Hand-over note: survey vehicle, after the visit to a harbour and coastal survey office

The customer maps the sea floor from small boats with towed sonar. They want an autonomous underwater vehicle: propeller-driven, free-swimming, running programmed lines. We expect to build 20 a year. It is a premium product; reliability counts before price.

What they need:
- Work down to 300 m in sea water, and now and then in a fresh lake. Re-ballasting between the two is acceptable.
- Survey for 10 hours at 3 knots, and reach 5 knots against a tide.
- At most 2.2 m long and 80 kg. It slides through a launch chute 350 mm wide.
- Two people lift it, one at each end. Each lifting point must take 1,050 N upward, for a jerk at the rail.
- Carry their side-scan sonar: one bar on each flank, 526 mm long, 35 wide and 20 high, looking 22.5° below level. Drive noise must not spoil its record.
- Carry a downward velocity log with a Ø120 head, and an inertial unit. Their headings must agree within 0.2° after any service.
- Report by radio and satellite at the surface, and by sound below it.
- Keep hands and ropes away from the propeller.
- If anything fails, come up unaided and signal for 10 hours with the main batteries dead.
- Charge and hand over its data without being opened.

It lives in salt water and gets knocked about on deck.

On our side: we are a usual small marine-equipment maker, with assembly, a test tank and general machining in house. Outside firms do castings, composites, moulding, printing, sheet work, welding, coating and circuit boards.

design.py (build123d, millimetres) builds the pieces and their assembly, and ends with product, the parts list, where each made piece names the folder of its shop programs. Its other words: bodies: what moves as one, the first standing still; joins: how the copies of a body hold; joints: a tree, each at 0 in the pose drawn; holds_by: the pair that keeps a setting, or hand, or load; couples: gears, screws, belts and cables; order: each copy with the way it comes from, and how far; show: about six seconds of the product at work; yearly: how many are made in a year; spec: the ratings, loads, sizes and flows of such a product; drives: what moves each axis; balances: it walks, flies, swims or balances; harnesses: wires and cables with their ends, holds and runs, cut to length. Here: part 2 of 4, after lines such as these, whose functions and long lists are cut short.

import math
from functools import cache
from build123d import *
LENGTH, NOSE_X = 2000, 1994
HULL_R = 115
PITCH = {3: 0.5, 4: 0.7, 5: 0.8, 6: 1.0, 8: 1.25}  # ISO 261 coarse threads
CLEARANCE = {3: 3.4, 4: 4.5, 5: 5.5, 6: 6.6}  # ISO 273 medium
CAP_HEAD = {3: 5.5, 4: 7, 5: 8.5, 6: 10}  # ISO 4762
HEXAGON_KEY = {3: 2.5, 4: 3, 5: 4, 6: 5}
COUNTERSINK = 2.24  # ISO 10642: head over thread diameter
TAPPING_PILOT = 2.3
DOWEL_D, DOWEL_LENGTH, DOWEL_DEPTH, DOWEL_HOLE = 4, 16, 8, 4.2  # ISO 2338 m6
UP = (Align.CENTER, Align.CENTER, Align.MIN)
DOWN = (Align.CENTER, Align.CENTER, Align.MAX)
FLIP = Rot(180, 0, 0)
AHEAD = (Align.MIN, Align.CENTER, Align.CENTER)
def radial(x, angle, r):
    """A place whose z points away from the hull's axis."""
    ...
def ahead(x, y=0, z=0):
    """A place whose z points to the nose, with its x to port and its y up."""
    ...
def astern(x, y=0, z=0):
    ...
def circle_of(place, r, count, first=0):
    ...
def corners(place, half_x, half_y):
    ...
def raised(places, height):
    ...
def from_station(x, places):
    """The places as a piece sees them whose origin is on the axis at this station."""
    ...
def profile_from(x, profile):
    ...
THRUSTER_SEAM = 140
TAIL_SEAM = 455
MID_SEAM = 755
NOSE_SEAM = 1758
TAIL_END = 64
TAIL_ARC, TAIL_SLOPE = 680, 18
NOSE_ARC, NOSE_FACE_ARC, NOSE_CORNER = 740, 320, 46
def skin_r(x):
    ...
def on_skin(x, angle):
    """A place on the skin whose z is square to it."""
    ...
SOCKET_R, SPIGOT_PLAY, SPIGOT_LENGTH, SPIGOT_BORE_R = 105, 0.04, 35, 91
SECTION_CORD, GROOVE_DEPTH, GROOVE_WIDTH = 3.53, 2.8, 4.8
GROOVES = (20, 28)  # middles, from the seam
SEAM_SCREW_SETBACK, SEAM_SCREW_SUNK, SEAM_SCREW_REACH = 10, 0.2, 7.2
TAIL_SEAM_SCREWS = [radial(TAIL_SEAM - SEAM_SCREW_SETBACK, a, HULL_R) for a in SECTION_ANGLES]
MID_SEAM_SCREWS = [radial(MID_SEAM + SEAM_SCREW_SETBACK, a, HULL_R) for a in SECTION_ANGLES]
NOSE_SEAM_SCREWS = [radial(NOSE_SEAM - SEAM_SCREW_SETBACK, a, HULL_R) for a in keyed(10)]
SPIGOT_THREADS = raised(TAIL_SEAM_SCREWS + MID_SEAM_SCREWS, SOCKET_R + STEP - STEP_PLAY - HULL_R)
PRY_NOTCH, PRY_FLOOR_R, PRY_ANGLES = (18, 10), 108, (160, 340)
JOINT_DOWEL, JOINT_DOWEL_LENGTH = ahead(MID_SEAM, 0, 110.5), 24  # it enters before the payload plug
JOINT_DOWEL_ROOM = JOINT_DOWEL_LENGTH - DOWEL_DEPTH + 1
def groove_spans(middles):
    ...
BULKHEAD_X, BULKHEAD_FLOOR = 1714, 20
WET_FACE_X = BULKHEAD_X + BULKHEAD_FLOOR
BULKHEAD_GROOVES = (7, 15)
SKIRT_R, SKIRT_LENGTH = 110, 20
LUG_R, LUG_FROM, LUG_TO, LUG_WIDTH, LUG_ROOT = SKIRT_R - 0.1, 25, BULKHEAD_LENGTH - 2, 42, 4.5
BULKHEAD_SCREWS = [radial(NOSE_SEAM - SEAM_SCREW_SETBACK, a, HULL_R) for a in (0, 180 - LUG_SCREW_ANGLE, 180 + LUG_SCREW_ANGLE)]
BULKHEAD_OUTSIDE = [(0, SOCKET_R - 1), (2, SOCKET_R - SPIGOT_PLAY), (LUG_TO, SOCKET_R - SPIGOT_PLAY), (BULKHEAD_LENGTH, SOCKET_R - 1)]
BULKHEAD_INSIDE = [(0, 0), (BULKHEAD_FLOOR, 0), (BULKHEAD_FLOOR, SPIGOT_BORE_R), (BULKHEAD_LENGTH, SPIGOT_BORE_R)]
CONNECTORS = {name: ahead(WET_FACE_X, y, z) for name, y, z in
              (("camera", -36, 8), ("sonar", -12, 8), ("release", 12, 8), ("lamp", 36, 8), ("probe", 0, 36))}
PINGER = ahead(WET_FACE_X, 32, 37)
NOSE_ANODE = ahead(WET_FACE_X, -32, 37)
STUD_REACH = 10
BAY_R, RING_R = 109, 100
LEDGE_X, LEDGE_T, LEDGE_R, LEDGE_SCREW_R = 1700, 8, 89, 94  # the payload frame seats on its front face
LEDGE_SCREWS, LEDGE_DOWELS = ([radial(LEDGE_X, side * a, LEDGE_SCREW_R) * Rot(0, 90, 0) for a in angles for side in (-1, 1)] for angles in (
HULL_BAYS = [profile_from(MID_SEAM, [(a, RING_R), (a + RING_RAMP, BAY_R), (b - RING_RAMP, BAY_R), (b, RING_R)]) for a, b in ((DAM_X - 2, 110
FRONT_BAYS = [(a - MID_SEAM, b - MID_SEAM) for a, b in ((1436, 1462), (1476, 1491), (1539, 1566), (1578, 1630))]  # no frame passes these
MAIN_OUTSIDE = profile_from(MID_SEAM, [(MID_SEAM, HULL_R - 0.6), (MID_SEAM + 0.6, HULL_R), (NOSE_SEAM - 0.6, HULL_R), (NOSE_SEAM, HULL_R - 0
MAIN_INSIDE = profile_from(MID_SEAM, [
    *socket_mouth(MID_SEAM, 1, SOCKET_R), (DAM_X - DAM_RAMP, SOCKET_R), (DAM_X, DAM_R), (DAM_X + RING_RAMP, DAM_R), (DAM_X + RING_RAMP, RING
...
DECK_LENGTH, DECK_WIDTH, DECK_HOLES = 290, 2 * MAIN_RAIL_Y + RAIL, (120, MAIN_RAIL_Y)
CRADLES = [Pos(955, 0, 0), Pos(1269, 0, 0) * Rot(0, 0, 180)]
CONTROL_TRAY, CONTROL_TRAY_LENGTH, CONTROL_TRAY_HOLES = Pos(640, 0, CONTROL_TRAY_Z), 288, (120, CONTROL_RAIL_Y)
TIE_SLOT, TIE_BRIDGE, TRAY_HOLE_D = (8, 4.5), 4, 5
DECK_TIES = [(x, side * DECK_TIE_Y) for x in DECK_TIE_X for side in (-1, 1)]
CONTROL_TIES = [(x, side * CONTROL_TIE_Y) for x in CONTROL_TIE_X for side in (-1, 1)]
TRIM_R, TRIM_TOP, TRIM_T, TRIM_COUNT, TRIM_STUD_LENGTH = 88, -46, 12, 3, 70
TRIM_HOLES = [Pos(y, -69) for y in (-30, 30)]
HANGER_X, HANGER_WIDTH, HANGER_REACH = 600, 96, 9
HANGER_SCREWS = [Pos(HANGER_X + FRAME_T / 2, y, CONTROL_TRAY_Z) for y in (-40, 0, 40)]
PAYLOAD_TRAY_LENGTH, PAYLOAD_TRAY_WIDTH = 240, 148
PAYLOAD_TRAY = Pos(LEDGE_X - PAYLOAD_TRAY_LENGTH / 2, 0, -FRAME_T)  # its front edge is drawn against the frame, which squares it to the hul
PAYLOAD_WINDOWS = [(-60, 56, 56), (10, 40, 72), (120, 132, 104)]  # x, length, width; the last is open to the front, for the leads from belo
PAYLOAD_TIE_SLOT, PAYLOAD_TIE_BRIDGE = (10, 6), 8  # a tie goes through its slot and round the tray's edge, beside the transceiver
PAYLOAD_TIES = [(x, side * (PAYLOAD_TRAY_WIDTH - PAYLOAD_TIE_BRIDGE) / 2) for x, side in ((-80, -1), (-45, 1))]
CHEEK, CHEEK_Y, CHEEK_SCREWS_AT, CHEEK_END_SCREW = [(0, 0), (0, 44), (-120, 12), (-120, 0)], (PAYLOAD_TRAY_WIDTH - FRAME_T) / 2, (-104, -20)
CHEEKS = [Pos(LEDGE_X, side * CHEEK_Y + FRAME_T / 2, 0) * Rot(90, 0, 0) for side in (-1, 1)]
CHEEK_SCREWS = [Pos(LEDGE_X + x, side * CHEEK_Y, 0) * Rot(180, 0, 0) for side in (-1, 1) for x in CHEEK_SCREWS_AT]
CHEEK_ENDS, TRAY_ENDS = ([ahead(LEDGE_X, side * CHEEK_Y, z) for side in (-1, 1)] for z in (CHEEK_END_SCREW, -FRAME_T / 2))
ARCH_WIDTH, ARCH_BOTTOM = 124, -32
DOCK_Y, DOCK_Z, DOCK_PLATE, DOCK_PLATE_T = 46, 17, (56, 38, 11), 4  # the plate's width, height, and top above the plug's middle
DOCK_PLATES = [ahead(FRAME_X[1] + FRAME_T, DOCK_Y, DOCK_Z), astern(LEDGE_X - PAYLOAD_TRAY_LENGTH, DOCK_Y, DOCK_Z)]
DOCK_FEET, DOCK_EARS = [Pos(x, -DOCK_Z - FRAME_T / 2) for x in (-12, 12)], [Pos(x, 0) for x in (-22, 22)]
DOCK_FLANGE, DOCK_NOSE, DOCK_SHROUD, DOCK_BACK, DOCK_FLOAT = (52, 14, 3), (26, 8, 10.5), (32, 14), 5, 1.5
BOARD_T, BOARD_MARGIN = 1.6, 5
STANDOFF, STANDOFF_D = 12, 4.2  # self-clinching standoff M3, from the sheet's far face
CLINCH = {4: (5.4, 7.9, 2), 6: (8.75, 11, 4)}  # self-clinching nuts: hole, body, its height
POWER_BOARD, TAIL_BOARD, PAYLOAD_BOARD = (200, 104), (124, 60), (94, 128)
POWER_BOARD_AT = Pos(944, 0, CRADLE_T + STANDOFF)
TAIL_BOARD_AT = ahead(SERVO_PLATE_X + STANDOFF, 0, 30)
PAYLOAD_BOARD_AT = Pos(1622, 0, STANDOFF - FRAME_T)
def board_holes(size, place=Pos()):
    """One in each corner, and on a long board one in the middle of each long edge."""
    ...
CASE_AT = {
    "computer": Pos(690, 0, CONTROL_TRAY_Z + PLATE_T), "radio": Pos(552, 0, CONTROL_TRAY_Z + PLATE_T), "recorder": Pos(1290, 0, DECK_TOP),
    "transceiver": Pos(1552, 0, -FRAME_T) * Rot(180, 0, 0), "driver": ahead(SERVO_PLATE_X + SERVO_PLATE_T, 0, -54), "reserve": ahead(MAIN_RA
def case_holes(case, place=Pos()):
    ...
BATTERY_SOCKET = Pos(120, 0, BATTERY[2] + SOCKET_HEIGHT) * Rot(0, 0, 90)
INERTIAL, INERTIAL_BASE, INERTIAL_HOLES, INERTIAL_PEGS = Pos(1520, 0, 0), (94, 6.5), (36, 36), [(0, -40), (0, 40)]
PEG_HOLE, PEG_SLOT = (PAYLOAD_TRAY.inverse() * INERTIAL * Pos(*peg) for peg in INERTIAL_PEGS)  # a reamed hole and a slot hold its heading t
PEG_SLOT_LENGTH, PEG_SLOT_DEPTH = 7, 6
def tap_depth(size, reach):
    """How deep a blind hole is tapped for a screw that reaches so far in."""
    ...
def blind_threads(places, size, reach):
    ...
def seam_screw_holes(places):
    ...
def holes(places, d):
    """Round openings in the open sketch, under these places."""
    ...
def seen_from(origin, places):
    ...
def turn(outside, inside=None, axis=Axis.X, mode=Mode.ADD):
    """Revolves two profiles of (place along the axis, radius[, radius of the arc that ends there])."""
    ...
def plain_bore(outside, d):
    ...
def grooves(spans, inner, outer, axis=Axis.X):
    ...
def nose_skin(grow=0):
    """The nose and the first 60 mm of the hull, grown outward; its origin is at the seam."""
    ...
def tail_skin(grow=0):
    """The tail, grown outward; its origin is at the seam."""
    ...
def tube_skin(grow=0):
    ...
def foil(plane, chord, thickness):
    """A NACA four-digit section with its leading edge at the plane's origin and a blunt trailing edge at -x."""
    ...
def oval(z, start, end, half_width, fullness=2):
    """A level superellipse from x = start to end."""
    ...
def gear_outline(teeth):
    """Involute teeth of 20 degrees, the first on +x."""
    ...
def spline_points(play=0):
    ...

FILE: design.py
# ---- Pressure hull

def make_main_hull():
    with BuildPart() as hull:
        turn(MAIN_OUTSIDE, MAIN_INSIDE)
        for bay in HULL_BAYS:  # the rings between the bays stiffen the tube, carry the chassis and take the blind threads
            turn(bay, mode=Mode.SUBTRACT)
        grooves(FRONT_BAYS, RING_R - 1, BAY_R)
        seam_screw_holes(from_station(MID_SEAM, MID_SEAM_SCREWS + NOSE_SEAM_SCREWS + BULKHEAD_SCREWS))
        with Locations(*from_station(MID_SEAM, FRONT_HANDLE_SCREWS)):
            Hole(CLEARANCE[5] / 2, HULL_R - SOCKET_R)
        for places, d in ((UNIT_PORTS, STEM_D), (ARRAY_PORTS, ARRAY_STEM_D)):
            with Locations(*from_station(MID_SEAM, places)):
                CounterSinkHole(d / 2, d / 2 + STEM_LEAD_IN, HULL_R - STEM_END_R, 90)
        blind_threads(from_station(MID_SEAM, UNIT_THREADS + ARRAY_THREADS), 5, UNIT_SCREW_REACH)
        blind_threads(from_station(MID_SEAM, DORSAL_SCREWS), 5, FOOT_SCREW_REACH)
        with Locations(*from_station(MID_SEAM, LEDGE_SCREWS)):
            Hole(4 / 2, LEDGE_T + 1)
        with Locations(*from_station(MID_SEAM, [*LEDGE_DOWELS, DOPPLER_DOWEL])):
            Hole(DOWEL_D / 2, DOWEL_DEPTH + 1)
        with Locations(*from_station(MID_SEAM, [JOINT_DOWEL])):
            Cylinder(DOWEL_HOLE / 2, JOINT_DOWEL_ROOM, align=UP, mode=Mode.SUBTRACT)
    return hull.part


def make_control_hull():
    with BuildPart() as hull:
        turn(CONTROL_OUTSIDE, CONTROL_INSIDE)
        grooves([CONTROL_BAY], SPIGOT_BORE_R - 1, CONTROL_BORE_R)
        grooves(groove_spans(CONTROL_GROOVES), SOCKET_R - GROOVE_DEPTH, SOCKET_R)
        with BuildSketch(*[radial(x, angle, PRY_FLOOR_R) for x in (0, CONTROL_LENGTH) for angle in PRY_ANGLES]):
            SlotOverall(*PRY_NOTCH, rotation=90)
        extrude(amount=HULL_R - PRY_FLOOR_R + 1, mode=Mode.SUBTRACT)
        for x, angle, (thread, _, head, seat, _) in PORTS.values():
            with Locations(radial(x - TAIL_SEAM, angle, HULL_R)):
                CounterBoreHole(thread / 2, head / 2 + 0.5, HULL_R - seat, HULL_R - PORT_END_R)
        with Locations(*from_station(TAIL_SEAM, [AFT_ANODE])):
            Cylinder(ANODE_D / 2 + 0.5, ANODE_T, align=UP, mode=Mode.SUBTRACT)
        blind_threads(from_station(TAIL_SEAM, [AFT_ANODE]), 5, ANODE_REACH)
        blind_threads(from_station(TAIL_SEAM, SPIGOT_THREADS + MAST_SCREWS), 5, SEAM_SCREW_REACH)
        blind_threads(from_station(TAIL_SEAM, FLANGE_SCREWS), 5, RAIL_END_REACH)
        with Locations(*from_station(TAIL_SEAM, [JOINT_DOWEL])):
            Hole(DOWEL_D / 2, DOWEL_DEPTH + 1)
    return hull.part


def make_tail_cone():
    with BuildPart() as cone:
        turn(TAIL_OUTSIDE, TAIL_INSIDE)
        grooves([TAIL_BAY], SERVO_LEDGE_R - 1, TAIL_BAY_R)
        seam_screw_holes(from_station(TAIL_SEAM, TAIL_SEAM_SCREWS))
        with Locations(*from_station(TAIL_SEAM, raised(FINS, GLAND_SEAT_R))):
            Cylinder(GLAND_SEAT_D / 2, 10, align=UP, mode=Mode.SUBTRACT)
            CounterSinkHole(GLAND_BORE / 2, GLAND_BORE / 2 + GLAND_LEAD_IN, GLAND_SEAT_R - GLAND_FLOOR_R, 90)
            Hole(GLAND_NECK / 2, GLAND_SEAT_R - FIN_RING_R + 2)
        with Locations(*from_station(TAIL_SEAM, THRUSTER_SCREWS)):
            Cylinder(THRUSTER_SCREW_SEAT_D / 2, 10, align=UP, mode=Mode.SUBTRACT)
            Hole(CLEARANCE[5] / 2, THRUSTER_SCREW_R - THRUSTER_SOCKET_R + 1)
        blind_threads(from_station(TAIL_SEAM, AFT_HANDLE_SCREWS), 5, FOOT_SCREW_REACH)
        blind_threads(from_station(TAIL_SEAM, SERVO_PLATE_SCREWS), 4, SEAM_SCREW_REACH)
        with Locations(*from_station(TAIL_SEAM, CORE_DOWELS)):
            Hole(DOWEL_D / 2, DOWEL_DEPTH + 1)
    return cone.part


def lugged_rim(lug_r):
    with BuildSketch() as rim:
        Circle(lug_r)
        Rectangle(LUG_WIDTH, 3 * lug_r, mode=Mode.INTERSECT)
        Circle(SOCKET_R - SPIGOT_PLAY)
        fillet(rim.vertices().filter_by(lambda v: abs(v.Y) > 1 and math.hypot(v.X, v.Y) < SOCKET_R), LUG_ROOT)
    return rim.sketch


def make_bulkhead():
    with BuildPart() as bulkhead:
        turn(BULKHEAD_OUTSIDE, BULKHEAD_INSIDE)
        with BuildSketch(Plane.YZ.offset(LUG_FROM)):
            add(lugged_rim(LUG_R))
            Circle(RING_R, mode=Mode.SUBTRACT)
        extrude(amount=LUG_TO - LUG_FROM)
        grooves(groove_spans(BULKHEAD_GROOVES), SOCKET_R - GROOVE_DEPTH, SOCKET_R)
        with Locations(*from_station(BULKHEAD_X, CONNECTORS.values())):
            Hole(SMALL_PORT[0] / 2, BULKHEAD_FLOOR + 1)
        blind_threads(from_station(BULKHEAD_X, raised(NOSE_SEAM_SCREWS, SOCKET_R - HULL_R)), 5, SEAM_SCREW_REACH)
        with Locations(*from_station(BULKHEAD_X, FRONT_HANDLE_SCREWS + BULKHEAD_SCREWS)):
            Hole(5 / 2, HULL_R - SPIGOT_BORE_R + 1)  # through the rim, which is wet on both sides
        blind_threads(from_station(BULKHEAD_X, [*SHELF_SCREWS, NOSE_ANODE]), 5, UNIT_SCREW_REACH)
        blind_threads(from_station(BULKHEAD_X, [PINGER, *[ahead(WET_FACE_X, *rod) for rod in FOAM_RODS]]), 6, STUD_REACH)
    return bulkhead.part


# ---- Flooded nose

@cache
def whole_nose():
    """The shell before it is parted at the chin. Its skirt lies between hull and bulkhead."""
    inner, outer = SOCKET_R + SKIRT_PLAY, SKIRT_R - SKIRT_PLAY
    with BuildPart() as nose:
        add(nose_skin())
        add(nose_skin(-NOSE_WALL), mode=Mode.SUBTRACT)
        split(bisect_by=Plane.YZ.offset(SKIRT_PLAY))
        turn([(1 - SKIRT_LENGTH, outer - 0.6), (2 - SKIRT_LENGTH, outer), (SKIRT_PLAY, outer), (SKIRT_PLAY, HULL_R - 2), (5, HULL_R - 2)],
             [(1 - SKIRT_LENGTH, inner), (5, inner)])
        with Locations(*from_station(NOSE_SEAM, NOSE_SEAM_SCREWS)):
            Hole(CLEARANCE[5] / 2 + 0.2, HULL_R - RING_R)
        with Locations(ahead(SKIRT_PLAY)):
            Box(LUG_WIDTH + 2 * LUG_ROOT, 2 * HULL_R, SKIRT_LENGTH, align=DOWN, mode=Mode.SUBTRACT)
    return nose.part


def part_at_chin(gap, mode):
    with BuildPart() as side:
        add(whole_nose())
        with Locations(radial(CHIN_X - NOSE_SEAM, 0, CHIN_Z + CHIN_ARC) * Rot(90, 0, 0)):
            Cylinder(CHIN_ARC + gap, 3 * HULL_R, mode=mode)
    return side.part


def make_nose_shell():
    with BuildPart() as shell:
        with Locations((NOSE_WALL, 0, 0)):
            Box(*CROWN_PAD, HULL_R, align=(Align.MIN, Align.CENTER, Align.MIN))
        add(nose_skin(-NOSE_WALL + 1), mode=Mode.INTERSECT)
        add(nose_skin(-CROWN_WALL), mode=Mode.SUBTRACT)
        add(part_at_chin(-CHIN_GAP / 2, Mode.INTERSECT))
        for insert in from_station(NOSE_SEAM, raised(NOSE_INSERTS, -INSERT_LENGTH)):
            with Locations(insert):
                Cylinder(INSERT_BOSS_D / 2, INSERT_GRIP, align=UP)
                Cylinder((INSERT_D + INSERT_PLAY) / 2, INSERT_LENGTH + 1, align=UP, mode=Mode.SUBTRACT)
            with BuildSketch(insert):
                RegularPolygon((INSERT_HEXAGON + INSERT_PLAY) / 2, 6, major_radius=False)
            extrude(amount=INSERT_LENGTH - INSERT_GRIP, mode=Mode.SUBTRACT)
        with Locations(*from_station(NOSE_SEAM, [PROBE])):
            with Locations((0, 0, -PROBE_SEAT)):
                Cylinder(PROBE_D / 2 + 2, PROBE_SEAT - PROBE_HEAD - 0.5, align=UP)
            CounterBoreHole(PROBE_THREAD / 2 + 0.25, PROBE_D / 2 + 0.4, PROBE_HEAD, PROBE_SEAT + 1)
        with Locations(ahead(NOSE_X - NOSE_SEAM)):
            Hole(SONAR_D / 2 + 1, 3 * NOSE_WALL)  # for the obstacle sonar's face
        with Locations(*from_station(NOSE_SEAM, [on_skin(FLOOD_HOLE_X, side * FLOOD_HOLE_ANGLE) for side in (-1, 1)])):
            Hole(FLOOD_HOLE_D / 2, 4 * NOSE_WALL)
        with Locations(*from_station(NOSE_SEAM, [NOSE_VENT])):
            Hole(VENT_D / 2, 2 * NOSE_WALL)
        with Locations(*from_station(NOSE_SEAM, FAIRING_SCREWS + PORT_FAIRING_SCREWS)):
            with Locations((0, 0, -NOSE_WALL)):
                Cylinder(4, 6.5, align=DOWN)
            Hole(TAPPING_PILOT / 2, 3 * NOSE_WALL)
    return shell.part


def make_chin_cover():
    posts = from_station(NOSE_SEAM, CHIN_SCREWS)
    with BuildPart() as chin:
        with Locations((HUNG_X["release"] - NOSE_SEAM, 0, 0)):  # a collar carries the weight's guide on to the skin
            Cylinder(CHUTE_BORE / 2 + GUIDE_WALL, HULL_R, align=DOWN)
        add(tube_skin(SOCKET_R + SKIRT_PLAY - HULL_R), mode=Mode.SUBTRACT)
        with Locations(*posts):
            Cylinder(CHIN_POST_D / 2, HULL_R, align=UP)
        add(nose_skin(-NOSE_WALL / 2), mode=Mode.INTERSECT)
        add(part_at_chin(CHIN_GAP / 2, Mode.SUBTRACT))
        with Locations(*raised(posts, CHIN_POST_FLOOR)):
            Cylinder(CAP_HEAD[4] / 2 + 1, HULL_R, align=UP, mode=Mode.SUBTRACT)
            Hole(CLEARANCE[4] / 2 + 0.25, CHIN_POST_FLOOR + 1)
        for name, d in (("release", CHUTE_BORE), ("camera", CAMERA_D), ("lamp", LAMP_D)):
            with Locations((HUNG_X[name] - NOSE_SEAM, 0, 0)):
                Cylinder(d / 2, HULL_R + 1, align=DOWN, mode=Mode.SUBTRACT)
        with Locations(*from_station(NOSE_SEAM, [NOSE_TRIM])):
            Cylinder(TRIM_DISC_D / 2 + 1, HULL_R, align=UP, mode=Mode.SUBTRACT)
    return chin.part


def shelf_deck(start):
    """The level part of the nose shelf, from x = start on."""
    with BuildSketch() as deck:
        with Locations((start, 0)):
            Rectangle(SHELF_LENGTH - start, SHELF_WIDTH, align=(Align.MIN, Align.CENTER))
        fillet(deck.vertices().group_by(Axis.X)[-1], 25)
        for name, place in HUNG.items():
            holes(seen_from(SHELF, [place * Pos(GLAND_AHEAD[name], 0, 0)]), GLAND_D + 7)
            holes(seen_from(SHELF, [place * Pos(0, y, 0) for y in (-HUNG_SCREW_Y, HUNG_SCREW_Y)]), CLEARANCE[3])
        holes(from_station(WET_FACE_X - SONAR_X, SONAR_FOOT_HOLES), CLEARANCE[4])
        holes(seen_from(SHELF, GUIDE_SCREWS), CLEARANCE[4] + 0.3)
    return deck.sketch


def shelf_leg():
    """The part that lies on the bulkhead; x runs down from the shelf's top."""
    with BuildSketch() as leg:
        with Locations((SHELF_LEG, 0)):
            Rectangle(SHELF_LEG - SHELF_T - SHELF_BEND, SHELF_WIDTH, align=(Align.MAX, Align.CENTER))
        fillet(leg.vertices().group_by(Axis.X)[-1], 8)
        holes([Pos(down, y) for y, down in SHELF_LEG_HOLES], CLEARANCE[5])
    return leg.sketch


def make_nose_shelf():
    outer = SHELF_T + SHELF_BEND
    with BuildPart() as shelf:
        extrude(shelf_deck(outer), SHELF_T, dir=(0, 0, -1))
        extrude(Rot(0, 90, 0) * shelf_leg(), SHELF_T, dir=(1, 0, 0))
        with BuildSketch(Plane.XZ):
            with Locations((outer, -outer)):
                Circle(outer)
                Circle(SHELF_BEND, mode=Mode.SUBTRACT)
                Rectangle(outer, outer, align=(Align.MAX, Align.MIN), mode=Mode.INTERSECT)
        extrude(amount=SHELF_WIDTH / 2, both=True)
        with Locations(*seen_from(SHELF, CHIN_SCREWS)):
            Hole(4 / 2, SHELF_T + 1)
        with Locations(*seen_from(SHELF, [NOSE_TRIM])):
            Hole(CLINCH[6][0] / 2, SHELF_T + 1)
    return shelf.part


def foam_outline():
    with BuildSketch() as outline:
        Circle(FOAM_R)
        RectangleRounded(*FOAM_TUNNEL, mode=Mode.SUBTRACT)
        with Locations((0, FOAM_BOTTOM)):
            Rectangle(3 * FOAM_R, FOAM_TOP - FOAM_BOTTOM, align=(Align.CENTER, Align.MIN), mode=Mode.INTERSECT)
    return outline.sketch


def make_buoyancy_foam():
    with BuildPart() as foam:
        extrude(foam_outline(), FOAM_T)
        with Locations(*FOAM_RODS):
            Hole(CLEARANCE[6] / 2)
    return foam.part


def make_drop_weight():
    with BuildPart() as weight:
        turn(WEIGHT_OUTSIDE, axis=Axis.Z)
    return weight.part


def make_weight_guide():
    """A tube under the shelf, round magnet and weight; the chin's collar carries it on to the skin."""
    bosses = seen_from(HUNG["release"], GUIDE_SCREWS)
    with BuildPart() as guide:
        Cylinder(GUIDE_BORE / 2 + GUIDE_WALL, HULL_R, align=DOWN)
        add(Pos(0, 0, SHELF_T - SHELF_Z) * tube_skin(SOCKET_R - 0.5 - HULL_R), mode=Mode.INTERSECT)
        with Locations(*bosses):
            Cylinder(GUIDE_BOSS[0] / 2, GUIDE_BOSS[1], align=DOWN)
        Box(2 * bosses[1].position.Y, *GUIDE_BOSS, align=DOWN)
        Hole(GUIDE_BORE / 2)
        with Locations(*bosses):
            Hole(2.5)
        with Locations(ahead(0, 0, -MAGNET_HEIGHT / 2)):
            Hole(GUIDE_WINDOW_D / 2)  # water follows the weight through these
    return guide.part


def trim_disc_flat():
    with BuildSketch() as flat:
        Circle(TRIM_DISC_D / 2)
        Circle(CLEARANCE[6] / 2, mode=Mode.SUBTRACT)
    return flat.sketch


def make_trim_disc():
    with BuildPart() as disc:
        extrude(trim_disc_flat(), TRIM_DISC_T)
    return disc.part


# ---- Handles, fairings and mast

def upright_plate(outline, origin, corner, slot=None, thickness=HANDLE_T):
    """A plate with rounded edges on the middle plane, from a side outline in stations."""
    top = max(z for _, z in outline)
    with BuildPart() as plate:
        with BuildSketch(Plane.XZ) as side:
            Polygon(*profile_from(origin, outline), align=None)
            fillet(side.vertices().filter_by_position(Axis.Y, top - 1, top + 1).sort_by(Axis.X)[corner[0]], corner[1])
            if slot:
                with Locations((slot[0] - origin, slot[1])):
                    SlotOverall(*slot[2:], mode=Mode.SUBTRACT)
        extrude(amount=thickness / 2, both=True)
        fillet(plate.faces().filter_by(Axis.Y).edges(), HANDLE_EDGE)
    return plate.part


def foot_plate(skin, origin, span, width, thickness):
    """A foot with rounded edges, still solid down to half the hull's radius."""
    with BuildPart() as foot:
        with BuildSketch(Plane.XY.offset(HULL_R / 2)):
            with Locations((sum(span) / 2 - origin, 0)):
                RectangleRounded(span[1] - span[0], width, 14)
        extrude(amount=HULL_R)
        add(skin(thickness), mode=Mode.INTERSECT)
        sides = foot.faces().filter_by(lambda face: abs(face.normal_at().Z) < 0.01)
        fillet(sides.edges().filter_by(lambda edge: edge.bounding_box().min.Z > HULL_R / 2 + 1), HANDLE_EDGE)
    return foot.part


def root_blend(origin, arc, thickness, start, end, height):
    """A hollow slope from a handle's foot up to its sides; it follows the crown's arc, which is highest at origin."""
    toe = HANDLE_FOOT_WIDTH / 2 - 1
    ends = [Pos(0, 0, HULL_R - arc) * Rot(0, math.degrees(math.asin((x - origin) / arc)), 0) * Pos(0, 0, arc) for x in (start, end)]
    with BuildSketch(Plane.YZ) as half:
        with BuildLine():
            Polyline((thickness / 2 - 1, height), (0, height), (0, -height), (toe, -height), (toe, 1))
            RadiusArc((toe, 1), (thickness / 2 - 1, height), BLEND_ARC)
        make_face()
    with BuildPart() as blend:
        for place, side in zip(ends, (0, 180)):
            revolve(place * Rot(0, 0, side) * half.sketch, place.z_axis, 180)
            revolve(ends[0] * Rot(0, 0, side) * half.sketch, Axis((0, 0, HULL_R - arc), (0, 1, 0)), ends[1].orientation.Y - ends[0].orientation.Y)
    return blend.part


def sleeve_well():
    with BuildPart() as well:
        Cylinder(LIMITER_FLANGE_D / 2 + WELL_ROOT, 30, align=UP)
        fillet(well.edges().sort_by(Axis.Z)[0], WELL_ROOT)
        Cylinder(LIMITER_D / 2 + 0.3, 2 * HANDLE_FOOT_T, align=DOWN)
    return well.part


def handle(plate, blend, slot, skin, origin, foot, screws):
    """The plate, blended into a foot that follows the skin, with a well for each sleeve."""
    well = sleeve_well()
    with BuildPart() as part:
        add(blend)
        with BuildSketch(Plane.XZ):
            with Locations((slot[0] - origin, slot[1])):
                SlotOverall(*[side + 2 * (HANDLE_EDGE + 0.5) for side in slot[2:]])
        extrude(amount=HANDLE_FOOT_WIDTH, both=True, mode=Mode.SUBTRACT)
        add(foot_plate(skin, origin, foot, HANDLE_FOOT_WIDTH, HANDLE_FOOT_T))
        split(bisect_by=Plane.YZ.offset(foot[0] - origin))
        add(plate)
        add(skin(), mode=Mode.SUBTRACT)
        with Locations(*from_station(origin, raised(screws, HANDLE_SEAT))):
            add(well, mode=Mode.SUBTRACT)
    return part.part


def make_front_handle():
    plate = upright_plate(FRONT_HANDLE, NOSE_SEAM, (-1, 18), FRONT_HANDLE_SLOT, FRONT_HANDLE_T)
    blend = root_blend(NOSE_SEAM, NOSE_ARC, FRONT_HANDLE_T, *FRONT_HANDLE_BLEND)
    return handle(plate, blend, FRONT_HANDLE_SLOT, nose_skin, NOSE_SEAM, FRONT_HANDLE_FOOT, FRONT_HANDLE_SCREWS + NOSE_INSERTS)


def make_aft_handle():
    plate = upright_plate(AFT_HANDLE, TAIL_SEAM, (0, 18), AFT_HANDLE_SLOT)
    blend = root_blend(TAIL_SEAM, TAIL_ARC, HANDLE_T, *AFT_HANDLE_BLEND)
    return handle(plate, blend, AFT_HANDLE_SLOT, tail_skin, TAIL_SEAM, AFT_HANDLE_FOOT, AFT_HANDLE_SCREWS)


def make_handle_sleeve():
    with BuildPart() as sleeve:
        turn(LIMITER_OUTSIDE, plain_bore(LIMITER_OUTSIDE, CLEARANCE[5]), Axis.Z)
    return sleeve.part


def make_handle_insert():
    with BuildPart() as insert:
        Cylinder(INSERT_D / 2, INSERT_GRIP, align=DOWN)
        hexagon(INSERT_HEXAGON, INSERT_LENGTH - INSERT_GRIP, -INSERT_LENGTH)
        Hole(5 / 2)
    return insert.part


def make_dorsal_fairing():
    x, z, d = DORSAL_EYE
    with BuildPart() as fin:
        add(foot_plate(tube_skin, x, DORSAL_FOOT, FOOT_WIDTH, FOOT_T))
        add(upright_plate(DORSAL_FIN, x, (0, 10)))
        add(tube_skin(), mode=Mode.SUBTRACT)
        with Locations(*from_station(x, raised(DORSAL_SCREWS, FOOT_SEAT))):
            Cylinder(5.25, 12, align=UP, mode=Mode.SUBTRACT)
            Hole(CLEARANCE[5] / 2 + 0.2, 2 * FOOT_T)
        with BuildSketch(Plane.XZ):  # the eye is an arch, open to the hull
            SlotCenterPoint((0, HULL_R), (0, z), d)
            holes([Pos(DORSAL_LANYARD[0] - x, DORSAL_LANYARD[1])], DORSAL_LANYARD[2])
        extrude(amount=HANDLE_T, both=True, mode=Mode.SUBTRACT)
    return fin.part


def pad_holes(pattern):
    """Ways for a transducer's stem and four screws through the pad under it."""
    Hole(STEM_D / 2 + 0.5)
    with Locations(*corners(Pos(), *pattern)):
        Hole(CLEARANCE[5] / 2 + 0.2)


def make_modem_saddle():
    start, end, half_width, z = SADDLE_FOOT
    length, width, _ = MODEM_FLANGE
    with BuildPart() as saddle:
        loft([oval(z - SADDLE_TOP, start - MODEM_X, end - MODEM_X, half_width), oval(0, -length / 2 - 1, length / 2 + 1, width / 2 + 1)])
        extrude(oval(0, SADDLE_RIM[0] - MODEM_X, SADDLE_RIM[1] - MODEM_X, *SADDLE_RIM[2:]), SADDLE_TOP, both=True, mode=Mode.INTERSECT)
        add(Pos(0, 0, -SADDLE_TOP) * tube_skin(), mode=Mode.SUBTRACT)
        pad_holes(MODEM_HOLES)
    return saddle.part

def make_doppler_collar():
    with BuildPart() as collar:
        Cylinder(DOPPLER_D / 2, COLLAR_TOP - RING_R + 1, align=DOWN)
        add(Pos(0, 0, -COLLAR_TOP) * tube_skin(), mode=Mode.SUBTRACT)
        pad_holes(DOPPLER_HOLES)
        with Locations(DOPPLER_PEG):
            Hole(DOWEL_D / 2 + 0.5)
    return collar.part


def tray_section():
    with BuildSketch(Plane.YZ) as section:
        Polygon((TRAY_LOW, 0), (TRAY_LOW, -2 * TRAY_DROP), (TRAY_HIGH, -2 * TRAY_DROP), (TRAY_HIGH, -TRAY_DROP), (TRAY_SHOULDER, 0), align=None)
    return section.sketch


def make_array_tray():
    with BuildPart() as tray:
        extrude(tray_section(), TRAY_LENGTH / 2, both=True)
        add(Pos(0, 0, -TRAY_R) * tube_skin(), mode=Mode.SUBTRACT)
        with Locations(*[(x, 0) for x in ARRAY_SCREWS_AT]):
            Hole(CLEARANCE[6] / 2)
        with Locations((-ARRAY_STEM_AT, 0), (ARRAY_STEM_AT, 0)):  # one at each end, so that the tray suits either side
            Hole(ARRAY_STEM_D / 2 + 0.5)
    return tray.part


def make_starboard_array_fairing():
    length = FAIRING_SWEEP[-1][0]
    own = radial(FAIRING_X, ARRAY_ANGLE, 0)
    with BuildPart() as fairing:
        with BuildSketch(Plane.XY.offset(RING_R)):
            with BuildLine():
                Spline(*FAIRING_SWEEP, tangents=((1, 0), (1, -0.1)))
                Polyline(FAIRING_SWEEP[-1], (length, TRAY_LOW), (0, TRAY_LOW), (0, TRAY_HIGH), FAIRING_SWEEP[0])
            make_face()
        extrude(amount=TRAY_R - RING_R, dir=(0, 0, 1))
        with Locations(ahead(-1)):
            Cone(TRAY_R, skin_r(FAIRING_X + length) + 1.5, length + 2, align=UP, mode=Mode.INTERSECT)
        split(bisect_by=Plane((0, TRAY_SHOULDER, TRAY_R), z_dir=(0, -TRAY_DROP, TRAY_SHOULDER - TRAY_HIGH)))
        add(Pos(NOSE_SEAM - FAIRING_X, 0, 0) * nose_skin(), mode=Mode.SUBTRACT)
        with Locations(*seen_from(own, FAIRING_SCREWS)):
            Cylinder(3.2, 10, align=UP, mode=Mode.SUBTRACT)
            Hole(CLEARANCE[3] / 2, 10)
    return fairing.part


def make_port_array_fairing():
    with BuildPart() as fairing:
        mirror(make_starboard_array_fairing(), Plane.XZ)
    return fairing.part


def mast_tier(rows, wall):
    """One tier of the mast, or with wall the room inside it."""
    rows = [(rows[0][0] - wall, *rows[0][1:]), *rows[1:-1], (rows[-1][0] - wall, *rows[-1][1:])]
    return [oval(z, start - MAST_X + wall, end - MAST_X - wall, half - wall, MAST_FULLNESS) for z, start, end, half in rows]


def make_mast_fairing():
    with BuildPart() as mast:
        loft(mast_tier(MAST_BODY, 0))
        loft(mast_tier(MAST_HEAD, 0))
        loft(mast_tier(MAST_BODY, MAST_WALL), mode=Mode.SUBTRACT)
        loft(mast_tier(MAST_HEAD, MAST_WALL), mode=Mode.SUBTRACT)
        for screw, rows in zip(from_station(MAST_X, MAST_SCREWS), (MAST_BODY, MAST_HEAD)):
            with Locations(screw * Pos(0, 0, -1)):
                Cylinder(MAST_POST_D / 2, rows[-1][0] - HULL_R, align=UP)
            with Locations(screw * Pos(0, 0, MAST_POST_FLOOR)):
                Cylinder(MAST_POST_D / 2 - 2, 2 * HULL_R, align=UP, mode=Mode.SUBTRACT)
                Hole(CLEARANCE[5] / 2 + 0.2, 2 * MAST_POST_FLOOR)
        add(tube_skin(), mode=Mode.SUBTRACT)
        for name, d in (("uhf", ANTENNA_D), ("wifi", ANTENNA_D), ("strobe", STROBE_D)):
            with Locations((PORTS[name][0] - MAST_X, 0, MAST_BODY[-1][0])):
                Hole(d / 2 + 0.75, HULL_R / 2)
        with Locations(Pos(0, 0, HULL_R - 2) * Rot(90, 0, 0)):
            Hole(3)  # floods and drains the fairing
        with Locations((0, 0, MAST_HEAD[-1][0])):
            Hole(VENT_D / 2, 2 * MAST_WALL)  # lets its air out
    return mast.part


# ---- Fins and their drives

def make_fin():
    root = COLLAR_R + COLLAR_T
    sections = [foil(Plane((lead - FIN_X, 0, r - root)), lead - trail, t) for r, trail, lead, t in FIN_SECTIONS]
    with BuildPart() as fin:
        loft(sections, ruled=True)
        add(Pos(TAIL_SEAM - FIN_X, 0, -root) * tail_skin(FIN_GAP), mode=Mode.SUBTRACT)
        Cylinder(FIN_BOSS_D / 2 + 0.6, 10, align=DOWN, mode=Mode.SUBTRACT)
        turn([(0, FIN_BOSS_D / 2), (8, FIN_BOSS_D / 2), (30, FIN_SHAFT_D / 2 + 1)], axis=Axis.Z)
        with Locations(FLIP):
            CounterSinkHole((FIN_SHAFT_D + FIN_SOCKET_PLAY) / 2, FIN_SHAFT_D / 2 + 0.8, FIN_STUB_R + 2 - root, 90)
        Hole((FIN_STUB_D + FIN_SOCKET_PLAY) / 2, FIN_SHAFT_END_R - root + 1)
        Box(FIN_PIN_LENGTH + 1, DOWEL_D + FIN_SOCKET_PLAY, 2 * (FIN_PIN_R - root) + DOWEL_D + 1, mode=Mode.SUBTRACT)
        with Locations(Pos(0, 0, FIN_SCREW_R - root) * radial(0, 90, FIN_SCREW_SEAT)):
            CounterSinkHole(CLEARANCE[FIN_SCREW] / 2, FIN_SCREW * COUNTERSINK / 2, FIN_SCREW_SEAT, 90)
    return fin.part


def make_fin_shaft():
    with BuildPart() as shaft:
        turn(FIN_SHAFT_OUTSIDE)
        with Locations((sum(FIN_FLAT) / 2, 0, GEAR_BORE / 2 - FLAT_DEPTH)):
            Box(FIN_FLAT[1] - FIN_FLAT[0], FIN_SHAFT_D, FIN_SHAFT_D, align=UP, mode=Mode.SUBTRACT)
        with Locations(radial(FIN_SCREW_R - GEAR_R, 270, FIN_STUB)):
            Hole(FIN_SCREW / 2, FIN_STUB_D + 1)
        with Locations((FIN_PIN_R - GEAR_R, 0)):
            Hole(DOWEL_D / 2)
    return shaft.part


def make_outer_bush():
    with BuildPart() as bush:
        turn(OUTER_BUSH_OUTSIDE, OUTER_BUSH_INSIDE, Axis.Z)
    return bush.part


def make_inner_bush():
    with BuildPart() as bush:
        turn(INNER_BUSH_OUTSIDE, plain_bore(INNER_BUSH_OUTSIDE, BUSH_BORE), Axis.Z)
    return bush.part


def make_follower_gear():
    with BuildPart() as gear:
        extrude(gear_outline(FOLLOWER_TEETH), GEAR_FACE, dir=(0, 0, 1))
        Cylinder(HUB_D / 2, HUB_TOP, align=UP)
        with Locations((0, 0, HUB_TOP)):
            CounterSinkHole(GEAR_BORE / 2, GEAR_MOUTH / 2, HUB_TOP, 90)
        with Locations(ahead(HUB_D / 2, 0, SET_SCREW_AT)):
            Hole(5 / 2, HUB_D / 2)
        with Locations((-STOP_PIN_AT, 0)):
            Hole(SPRING_PIN_D / 2)
    return gear.part


def make_leader_gear():
    with BuildPart() as gear:
        extrude(gear_outline(LEADER_TEETH), GEAR_FACE, dir=(0, 0, 1))
        with Locations((0, 0, LEADER_WEB)):
            Cylinder(LEADER_RECESS / 2, GEAR_FACE, align=UP, mode=Mode.SUBTRACT)
        with BuildSketch():
            Polygon(*spline_points(SPLINE_PLAY), align=None)
        extrude(amount=GEAR_FACE, mode=Mode.SUBTRACT)
    return gear.part


def pocket_outline():
    """A close seat for a servo's case, with a notch for its lead."""
    with BuildSketch() as pocket:
        RectangleRounded(*POCKET, POCKET_CORNER)
        with Locations((POCKET[0] / 2, 0)):
            SlotOverall(*LEAD_NOTCH)
    return pocket.sketch


def make_servo_carrier():
    start, end = SERVO_FLAT
    wall = SERVO_R - CARRIER_BORE_R + 3
    with BuildPart() as carrier:
        turn(CARRIER_OUTSIDE, plain_bore(CARRIER_OUTSIDE, 2 * CARRIER_BORE_R))
        with Locations(*[radial(start, angle, SERVO_R) for angle in FIN_ANGLES]):
            Box(end - start, CARRIER_R, CARRIER_R, align=(Align.MIN, Align.CENTER, Align.MIN), mode=Mode.SUBTRACT)
            Box(CARRIER_R, STOP_NOTCH, CARRIER_R, align=UP, mode=Mode.SUBTRACT)  # its walls stop the follower's pin
        for pocket in POCKETS:
            extrude(pocket * pocket_outline(), -wall, mode=Mode.SUBTRACT)
            for pattern, d in ((POCKET_RELIEFS, POCKET_RELIEF_D), (SERVO_HOLES, 3)):
                with Locations(*corners(pocket, *pattern)):
                    Hole(d / 2, wall)
        blind_threads(from_station(SERVO_PLATE_X, CARRIER_SCREWS), 4, CARRIER_REACH)
    return carrier.part


SERVO_PLATE_DRILLED = {STANDOFF_D: seen_from(SERVO_PLATE, board_holes(TAIL_BOARD, TAIL_BOARD_AT)), CLEARANCE[4] + 0.3: seen_from(SERVO_PLATE, SERVO_PLATE_SCREWS)}
SERVO_PLATE_THREADS = {4: seen_from(SERVO_PLATE, case_holes("driver", CASE_AT["driver"]))}
SERVO_PLATE_DOWELS, SERVO_PLATE_SUNK = (seen_from(SERVO_PLATE, raised(places, SERVO_PLATE_T)) for places in (CORE_DOWELS, CARRIER_SCREWS))


def servo_plate_flat():
    with BuildSketch() as flat:
        Circle(SERVO_PLATE_D / 2)
        with Locations((0, SERVO_PLATE_SLOT[0])):
            SlotOverall(*SERVO_PLATE_SLOT[1:], mode=Mode.SUBTRACT)
        holes(FINGER_HOLES, FINGER_HOLE_D)
    return flat.sketch


def drilled_plate(flat, thickness, sizes):
    with BuildPart() as plate:
        with BuildSketch():
            add(flat)
            for size, places in sizes.items():
                holes(places, size)
        extrude(amount=thickness)
    return plate.part


def make_servo_plate():
    with BuildPart() as plate:
        add(drilled_plate(servo_plate_flat(), SERVO_PLATE_T, SERVO_PLATE_DRILLED | SERVO_PLATE_THREADS))
        with Locations(*SERVO_PLATE_DOWELS):
            Hole(DOWEL_HOLE / 2)
        with Locations(*SERVO_PLATE_SUNK):
            CounterSinkHole(CLEARANCE[4] / 2, 4 * COUNTERSINK / 2 + SEAM_SCREW_SUNK, SERVO_PLATE_T + 1, 90)
    return plate.part


# ---- Thruster

def make_thruster_housing():
    with BuildPart() as housing:
        turn(HOUSING_OUTSIDE, HOUSING_INSIDE)
        grooves(groove_spans(GROOVES), THRUSTER_SOCKET_R - GROOVE_DEPTH, THRUSTER_SOCKET_R)
        with BuildSketch(*[radial((TAIL_END + STRUT_SLOT_END) / 2 - THRUSTER_SEAM, angle, STRUT_FOOT_R) for angle in STRUT_ANGLES]):
            SlotOverall(STRUT_SLOT_END - TAIL_END, STRUT_T + STRUT_PLAY)
        extrude(amount=THRUSTER_SOCKET_R, mode=Mode.SUBTRACT)
        with Locations(*from_station(THRUSTER_SEAM, KEY_HOLES)):
            Hole(KEY_HOLE_D / 2, THRUSTER_SOCKET_R - BELL_R + 1)  # the key reaches the coupling here, and the lowest drains the bell
        with Locations(*from_station(THRUSTER_SEAM, [OIL_PLUG])):
            Cylinder(THRUSTER_SCREW_SEAT_D / 2, 10, align=UP, mode=Mode.SUBTRACT)
            Hole(5 / 2, tap_depth(5, OIL_PLUG_REACH))
            Hole((5 - PITCH[5]) / 2, OIL_PLUG_R)
        blind_threads(from_station(THRUSTER_SEAM, STRUT_SCREWS + MOTOR_PLATE_SCREWS + CAP_SCREWS), 4, HOUSING_REACH)
        blind_threads(from_station(THRUSTER_SEAM, THRUSTER_THREADS), 5, SEAM_SCREW_REACH)
    return housing.part


def make_propeller_shaft():
    with BuildPart() as shaft:
        turn(SHAFT_OUTSIDE)
        with Locations((sum(SHAFT_FLAT) / 2 - SHAFT_TIP_X, 0, COUPLING_BORE / 2 - FLAT_DEPTH)):
            Box(SHAFT_FLAT[1] - SHAFT_FLAT[0], SHAFT_D, SHAFT_D, align=UP, mode=Mode.SUBTRACT)
        with Locations((DRIVE_PIN_X - SHAFT_TIP_X, 0)):
            Hole(DRIVE_PIN_D / 2)
    return shaft.part


def make_propeller_sleeve():
    with BuildPart() as sleeve:
        turn(SLEEVE_OUTSIDE, SLEEVE_INSIDE)
        with Locations((DRIVE_PIN_X - HUB_TO, 0)):
            Hole(CLEARANCE[DRIVE_PIN_D] / 2)
    return sleeve.part


def make_bearing_cap():
    with BuildPart() as cap:
        turn(CAP_OUTSIDE, plain_bore(CAP_OUTSIDE, CAP_BORE), Axis.Z)
        with PolarLocations(CAP_SCREW_R, 4, 45):
            Hole(CLEARANCE[4] / 2)
    return cap.part


def make_motor_plate():
    with BuildPart() as plate:
        turn(MOTOR_PLATE_OUTSIDE, plain_bore(MOTOR_PLATE_OUTSIDE, MOTOR_PILOT_D), Axis.Z)
        with Locations(*circle_of(Pos(), MOTOR_PLATE_SCREW_R, 4, 45), *circle_of(Pos(), MOTOR_SCREW_R, 4)):
            Hole(CLEARANCE[4] / 2)
    return plate.part


def propeller_blade():
    """A right-handed blade of constant pitch, standing along z."""
    with BuildPart() as blade:
        sections = []
        for r, chord, thickness in BLADE_SECTIONS:
            twist = math.degrees(math.atan2(PROPELLER_PITCH, 2 * math.pi * r)) - 90
            sections.append(foil(Plane(Pos(0, 0, r) * Rot(0, 0, twist) * Pos(chord / 2, 0, 0)), chord, thickness))
        loft(sections)
    return blade.part


def make_propeller():
    blade = propeller_blade()
    with BuildPart() as propeller:
        turn(profile_from(PROPELLER_X, [(HUB_FROM, HUB_AFT_R), (HUB_TO, HUB_FRONT_R)]))
        with Locations(*[Rot(90 + 360 / BLADES * k, 0, 0) for k in range(BLADES)]):
            add(blade)
        with Locations(astern(HUB_FROM - PROPELLER_X)):
            CounterBoreHole(SHAFT_D / 2 + 0.1, NUT_RECESS_D / 2, NUT_SEAT_X - HUB_FROM)
        with Locations(ahead(HUB_TO - PROPELLER_X)):
            Hole(SEAL_HEAD_D / 2 + 0.5, SLEEVE_FLANGE_T)
        with Locations((DRIVE_PIN_X - DRIVE_PIN_D / 2 - PROPELLER_X, 0)):
            Box(HUB_TO - HUB_FROM, DRIVE_PIN_D + 0.2, DRIVE_PIN_LENGTH + 1, align=AHEAD, mode=Mode.SUBTRACT)
    return propeller.part


def make_spinner():
    with BuildPart() as spinner:
        turn(SPINNER_OUTSIDE)
        blind_threads([ahead(HUB_FROM)], SHAFT_THREAD, HUB_FROM - SHAFT_TIP_X)
        with Locations(radial(SPINNER_SCREW_X, 0, HUB_AFT_R)):
            Hole(4 / 2, HUB_AFT_R)
    return spinner.part


def make_guard_ring():
    with BuildPart() as ring:
        with BuildSketch():
            with Locations((0, GUARD_R + GUARD_T / 2)):
                RectangleRounded(GUARD_WIDTH, GUARD_T, GUARD_EDGE)
        revolve(axis=Axis.X)
    return ring.part


def strut_flat():
    with BuildSketch() as flat:
        Polygon(*[(x - STRUT_SCREW_X, r - STRUT_FOOT_R) for x, r in STRUT], align=None)
    return flat.sketch


def make_guard_strut():
    with BuildPart() as strut:
        extrude(strut_flat(), STRUT_T, dir=(0, 0, 1))
        with Locations(Pos(0, 0, STRUT_T / 2) * radial(0, 270, STRUT_TOE)):
            Hole(CLEARANCE[4] / 2, STRUT_TOE + 1)
    return strut.part


# ---- Chassis

MAIN_RAIL_THREADS = [cradle.position.X + end * DECK_HOLES[0] - MAIN_RAIL_FROM for end in (-1, 1) for cradle in CRADLES]
MAIN_RAIL_CROSSINGS = [x + FRAME_T / 2 - MAIN_RAIL_FROM for x in FRAME_X]
CONTROL_RAIL_THREADS = [FLANGE_X - CONTROL_TRAY.position.X + end * CONTROL_TRAY_HOLES[0] for end in (-1, 1)]


def rail(length, threads, crossings=()):
    """A square bar from the chassis flange along x, tapped for the trays."""
    with BuildPart() as bar:
        Box(length, RAIL, RAIL, align=AHEAD)
        blind_threads([astern(0)], 5, RAIL_END_REACH)
        with Locations(*[(x, 0) for x in threads]):
            Hole(4 / 2)
        for x in crossings:
            with Locations(radial(x, 90, 0)):
                Hole(CROSSING_D / 2)
    return bar.part


def make_main_rail():
    return rail(MAIN_RAIL_TO - MAIN_RAIL_FROM, MAIN_RAIL_THREADS, MAIN_RAIL_CROSSINGS)


def make_control_rail():
    return rail(FLANGE_X - CONTROL_RAIL_FROM, CONTROL_RAIL_THREADS)


FLANGE_THREADS = {4: seen_from(ahead(FLANGE_X), case_holes("reserve", CASE_AT["reserve"]))}
FLANGE_HOLES = seen_from(ahead(FLANGE_X), FLANGE_SCREWS) + [
    Pos(side * y, z - RAIL / 2) for side in (-1, 1) for y, z in ((MAIN_RAIL_Y, 0), (CONTROL_RAIL_Y, CONTROL_TRAY_Z))]


def chassis_flange_flat():
    with BuildSketch() as window:
        side = [(54, -58), (54, 6), (76, 6), (70, WINDOW_TOP)]
        Polygon(*side, *[(-y, z) for y, z in reversed(side)], align=None)
        fillet(window.vertices(), 8)
    with BuildSketch() as flat:
        Circle(FLANGE_D / 2)
        add(window.sketch, mode=Mode.SUBTRACT)
    return flat.sketch


def make_chassis_flange():
    with BuildPart() as flange:
        add(drilled_plate(chassis_flange_flat(), FRAME_T, FLANGE_THREADS))
        with Locations(*FLANGE_HOLES):
            Hole(CLEARANCE[5] / 2)
    return flange.part


FRAME_RAIL_THREADS = seen_from(ahead(FRAME_X[0]), raised(FRAME_SCREWS[:2], -RAIL))
FRAME_THREADS = {4: seen_from(ahead(FRAME_X[1]), [DOCK_PLATES[0] * foot for foot in DOCK_FEET])}


def ring_frame_flat():
    with BuildSketch() as windows:
        Circle(FRAME_D / 2 - 11)
        with Locations((0, FRAME_SILL)):
            Rectangle(FRAME_D, FRAME_D, align=(Align.CENTER, Align.MIN), mode=Mode.INTERSECT)
        fillet(windows.vertices(), 6)
        with Locations((0, -30)):
            SlotOverall(128, 30)
    with BuildSketch() as flat:
        Circle(FRAME_D / 2)
        add(windows.sketch, mode=Mode.SUBTRACT)
        with Locations(*[(side * (MAIN_RAIL_Y + RAIL), -RAIL / 2) for side in (-1, 1)]):
            Rectangle(3 * RAIL, RAIL + 0.4, mode=Mode.SUBTRACT)
    return flat.sketch


def make_ring_frame():
    with BuildPart() as frame:
        add(drilled_plate(ring_frame_flat(), FRAME_T, FRAME_THREADS))
        blind_threads(FRAME_RAIL_THREADS, 4, RAIL_END_REACH)
    return frame.part


HANGER_THREADS = seen_from(ahead(HANGER_X), HANGER_SCREWS)


def trim_hanger_flat():
    with BuildSketch() as flat:
        Circle(TRIM_R)
        with Locations((0, CONTROL_TRAY_Z)):
            Rectangle(HANGER_WIDTH, TRIM_R, align=(Align.CENTER, Align.MAX), mode=Mode.INTERSECT)
    return flat.sketch


def make_trim_hanger():
    with BuildPart() as hanger:
        add(drilled_plate(trim_hanger_flat(), FRAME_T, {6: TRIM_HOLES}))
        blind_threads(HANGER_THREADS, 4, HANGER_REACH)
    return hanger.part


def trim_weight_flat():
    with BuildSketch() as flat:
        Circle(TRIM_R)
        with Locations((0, TRIM_TOP)):
            Rectangle(2 * TRIM_R, TRIM_R, align=(Align.CENTER, Align.MAX), mode=Mode.INTERSECT)
        fillet(flat.vertices(), 4)
    return flat.sketch


def make_trim_weight():
    with BuildPart() as weight:
        extrude(trim_weight_flat(), TRIM_T, dir=(0, 0, 1))
        with Locations(*TRIM_HOLES):
            Hole(CLEARANCE[6] / 2)
    return weight.part


def cradle_tongues():
    with BuildSketch() as tongues:
        with Locations(*[(MAIN_RAIL_FROM - CRADLES[0].position.X, y) for y in (-TONGUE_Y, TONGUE_Y)]):
            Rectangle(FRAME_X[0] - MAIN_RAIL_FROM, TONGUE_WIDTH, align=(Align.MIN, Align.CENTER))
    return tongues.sketch


def make_battery_cradle():
    inner, outer, edge, bottom = CRADLE_WIDTH / 2, CRADLE_WIDTH / 2 + CRADLE_T, DECK_WIDTH / 2, CRADLE_FLOOR - CRADLE_T
    side = [(outer, bottom), (outer, 0), (edge, 0), (edge, CRADLE_T), (inner, CRADLE_T), (inner, CRADLE_FLOOR)]
    with BuildPart() as cradle:
        with BuildSketch(Plane.YZ) as section:
            Polygon(*side, *[(-y, z) for y, z in reversed(side)], align=None)
            for bends, radius in (((side[1], side[5]), CRADLE_BEND), ((side[0], side[4]), CRADLE_BEND + CRADLE_T)):
                fillet([v for v in section.vertices() if (round(abs(v.X), 3), round(v.Y, 3)) in bends], radius)
        extrude(amount=DECK_LENGTH / 2, both=True)
        extrude(Pos(0, 0, bottom) * cradle_tongues(), CRADLE_T, dir=(0, 0, 1))
        with Locations(*corners(Pos(), *DECK_HOLES)):
            Hole(CLEARANCE[5] / 2, 2 * CRADLE_T)
        with Locations(*corners(Pos(0, 0, CRADLE_FLOOR), *BATTERY_HOLES)):
            Hole(CLEARANCE[5] / 2, 2 * CRADLE_T)
    return cradle.part


def tray_flat(length, width, ties):
    """A tray with a pair of slots for each cable tie."""
    with BuildSketch() as flat:
        RectangleRounded(length, width, 5)
        with Locations(*ties):
            with GridLocations(0, TIE_BRIDGE + TIE_SLOT[1], 1, 2):
                SlotOverall(*TIE_SLOT, mode=Mode.SUBTRACT)
    return flat.sketch


DECK_DRILLED = {TRAY_HOLE_D: corners(Pos(), *DECK_HOLES), STANDOFF_D: seen_from(CRADLES[0], board_holes(POWER_BOARD, POWER_BOARD_AT)),
                 CLINCH[4][0]: seen_from(CRADLES[1], case_holes("recorder", CASE_AT["recorder"]))}
CONTROL_TRAY_DRILLED = {TRAY_HOLE_D: corners(Pos(), *CONTROL_TRAY_HOLES) + seen_from(CONTROL_TRAY, HANGER_SCREWS),
                        CLINCH[4][0]: seen_from(CONTROL_TRAY, case_holes("computer", CASE_AT["computer"]) + case_holes("radio", CASE_AT["radio"]))}
PAYLOAD_TRAY_DRILLED = {CLEARANCE[4]: seen_from(PAYLOAD_TRAY, CHEEK_SCREWS), STANDOFF_D: seen_from(PAYLOAD_TRAY, board_holes(PAYLOAD_BOARD, PAYLOAD_BOARD_AT))}
PAYLOAD_TRAY_EDGES = seen_from(PAYLOAD_TRAY, TRAY_ENDS + [DOCK_PLATES[1] * foot for foot in DOCK_FEET])
PAYLOAD_TRAY_THREADS = {4: seen_from(PAYLOAD_TRAY, case_holes("transceiver", CASE_AT["transceiver"]) + corners(INERTIAL, *INERTIAL_HOLES))}


def deck_flat():
    with BuildSketch() as flat:
        add(tray_flat(DECK_LENGTH, DECK_WIDTH, DECK_TIES))
        with Locations((BATTERY_SOCKET.position.X, 0)):
            RectangleRounded(30, 44, 6, mode=Mode.SUBTRACT)
    return flat.sketch


def control_tray_flat():
    return tray_flat(CONTROL_TRAY_LENGTH, 2 * CONTROL_RAIL_Y + RAIL, CONTROL_TIES)

def payload_tray_flat():
    with BuildSketch() as flat:
        RectangleRounded(PAYLOAD_TRAY_LENGTH, PAYLOAD_TRAY_WIDTH, 1)
        with Locations(*[(x, y - math.copysign(PAYLOAD_TIE_BRIDGE + PAYLOAD_TIE_SLOT[1], y) / 2) for x, y in PAYLOAD_TIES]):
            SlotOverall(*PAYLOAD_TIE_SLOT, mode=Mode.SUBTRACT)
        for x, length, width in PAYLOAD_WINDOWS:
            with Locations((x, 0)):
                RectangleRounded(length, width, 8, mode=Mode.SUBTRACT)
        with Locations((-PAYLOAD_TRAY_LENGTH / 2, DOCK_Y)):
            SlotOverall(24, 10, mode=Mode.SUBTRACT)  # the transceiver's network lead goes down here
    return flat.sketch


def make_deck():
    return drilled_plate(deck_flat(), PLATE_T, DECK_DRILLED)


def make_control_tray():
    return drilled_plate(control_tray_flat(), PLATE_T, CONTROL_TRAY_DRILLED)


def peg_slot():
    with BuildSketch() as slot:
        with Locations((PEG_SLOT.position.X, PEG_SLOT.position.Y)):
            SlotOverall(PEG_SLOT_LENGTH, DOWEL_D + 0.02, rotation=90)
    return slot.sketch


def make_payload_tray():
    with BuildPart() as tray:
        add(drilled_plate(payload_tray_flat(), FRAME_T, PAYLOAD_TRAY_DRILLED | PAYLOAD_TRAY_THREADS))
        blind_threads(PAYLOAD_TRAY_EDGES, 4, RAIL_END_REACH)
        with Locations(PEG_HOLE):
            Hole(DOWEL_D / 2)
        extrude(Pos(0, 0, FRAME_T) * peg_slot(), PEG_SLOT_DEPTH, dir=(0, 0, -1), mode=Mode.SUBTRACT)
    return tray.part


CHEEK_THREADS = seen_from(CHEEKS[0], CHEEK_SCREWS[:2] + CHEEK_ENDS[:1])


def payload_cheek_flat():
    with BuildSketch() as flat:
        Polygon(*CHEEK, align=None)
    return flat.sketch


def make_payload_cheek():
    with BuildPart() as cheek:
        extrude(payload_cheek_flat(), FRAME_T, dir=(0, 0, 1))
        blind_threads(CHEEK_THREADS, 4, RAIL_END_REACH)
    return cheek.part


PAYLOAD_FRAME_DRILLED = {CLEARANCE[4]: seen_from(ahead(LEDGE_X), LEDGE_SCREWS + CHEEK_ENDS + TRAY_ENDS), DOWEL_HOLE: seen_from(ahead(LEDGE_X), LEDGE_DOWELS)}


def payload_frame_flat():
    with BuildSketch() as arch:
        Circle(LEDGE_R)
        Rectangle(ARCH_WIDTH, FRAME_D, mode=Mode.INTERSECT)
        fillet(arch.vertices(), 12)
    with BuildSketch() as flat:
        Circle(FRAME_D / 2)
        add(arch.sketch, mode=Mode.SUBTRACT)
        with Locations((0, ARCH_BOTTOM)):
            Rectangle(2 * FRAME_D, FRAME_D, align=(Align.CENTER, Align.MIN), mode=Mode.INTERSECT)
        fillet(flat.vertices().group_by(Axis.Y)[0], 3)
    return flat.sketch


def make_payload_frame():
    return drilled_plate(payload_frame_flat(), FRAME_T, PAYLOAD_FRAME_DRILLED)


def plug_plate_flat():
    width, height, top = DOCK_PLATE
    with BuildSketch() as flat:
        with Locations((0, top - height / 2)):
            RectangleRounded(width, height, 4)
        RectangleRounded(*[side + 2 * DOCK_FLOAT for side in DOCK_NOSE[:2]], DOCK_FLOAT, mode=Mode.SUBTRACT)
    return flat.sketch


def make_plug_plate():
    return drilled_plate(plug_plate_flat(), DOCK_PLATE_T, {CLEARANCE[4]: DOCK_FEET, 3: DOCK_EARS})


def bare_board(size):
    with BuildPart() as board:
        with BuildSketch():
            Rectangle(*size)
            holes(board_holes(size), 3.2)
        extrude(amount=BOARD_T)
    return board.part


def make_power_board():
    return bare_board(POWER_BOARD)


def make_tail_board():
    return bare_board(TAIL_BOARD)


def make_payload_board():
    return bare_board(PAYLOAD_BOARD)


# ---- Standard parts

def hexagon(across, height, z=0, mode=Mode.ADD):
    with BuildSketch(Plane.XY.offset(z)) as section:
        RegularPolygon(across / 2, 6, major_radius=False)
    extrude(section.sketch, height, mode=mode)


@cache
def make_cap_screw(d, length):  # ISO 4762
    with BuildPart() as screw:
        Cylinder(CAP_HEAD[d] / 2, d, align=UP)
        Cylinder(d / 2, length, align=DOWN)
        hexagon(HEXAGON_KEY[d], -0.55 * d, d, Mode.SUBTRACT)
    return screw.part


@cache
def make_button_screw(d, length):  # ISO 7380
    with BuildPart() as screw:
        turn([(-length, d / 2), (0, d / 2), (0, 0.95 * d), (0.08 * d, 0.95 * d), (0.55 * d, 0.4 * d, d)], axis=Axis.Z)
        hexagon(0.6 * d, -0.4 * d, 0.55 * d, Mode.SUBTRACT)
    return screw.part


@cache
def make_countersunk_screw(d, length):  # ISO 10642
    with BuildPart() as screw:
        turn([(-length, d / 2), (d * (1 - COUNTERSINK) / 2, d / 2), (0, d * COUNTERSINK / 2)], axis=Axis.Z)
        hexagon(0.6 * d, -0.4 * d, 0, Mode.SUBTRACT)
    return screw.part


@cache
def make_hexagon_bolt(length):  # ISO 4017 M6
    with BuildPart() as bolt:
        hexagon(10, 4)
        Cylinder(6 / 2, length, align=DOWN)
    return bolt.part


@cache
def make_set_screw(d, length):  # ISO 4026
    with BuildPart() as screw:
        turn([(-length, 0.38 * d), (0.12 * d - length, d / 2), (0, d / 2)], axis=Axis.Z)
        hexagon(d / 2, -d / 2, 0, Mode.SUBTRACT)
    return screw.part


@cache
def make_tapping_screw():  # 2.9 x 9.5, pan head
    with BuildPart() as screw:
        turn([(-9.5, 0.3), (-7.2, 1.45), (0, 1.45), (0, 2.75), (1.4, 2.75), (2.4, 1.8)], axis=Axis.Z)
        hexagon(2, -1.3, 2.4, Mode.SUBTRACT)
    return screw.part


@cache
def make_washer(bore, outside, thickness):
    with BuildPart() as washer:
        Cylinder(outside / 2, thickness, align=UP)
        Hole(bore / 2)
    return washer.part


@cache
def make_insert(d, length):
    with BuildPart() as insert:
        Cylinder((d + 1) / 2, length, align=DOWN)
        Hole(d / 2)
    return insert.part


@cache
def make_nut(d, across, height, collar=0):
    with BuildPart() as nut:
        hexagon(across, height)
        Cylinder(0.45 * across, height + collar, align=UP)
        Hole(d / 2)
    return nut.part


@cache
def make_pin(d, length, align=UP):
    with BuildPart() as pin:
        Cylinder(d / 2, length, align=align)
        chamfer(pin.edges().filter_by(GeomType.CIRCLE), d / 10)
    return pin.part


def make_spring_pin_pin():
    with BuildPart() as pin:
        with Locations((0, 0, -SPRING_PIN_L / 2)):
            Cylinder(SPRING_PIN_D / 2, SPRING_PIN_L)
            chamfer(pin.edges().filter_by(GeomType.CIRCLE), SPRING_PIN_CHAMFER, 0.5 * SPRING_PIN_WALL)
            Cylinder(SPRING_PIN_D / 2 - SPRING_PIN_WALL, SPRING_PIN_L, mode=Mode.SUBTRACT)
        with Locations((0, -SPRING_PIN_D / 2, -SPRING_PIN_L / 2)):
            Box(SPRING_PIN_SLOT, SPRING_PIN_D, SPRING_PIN_L, mode=Mode.SUBTRACT)
    return pin.part
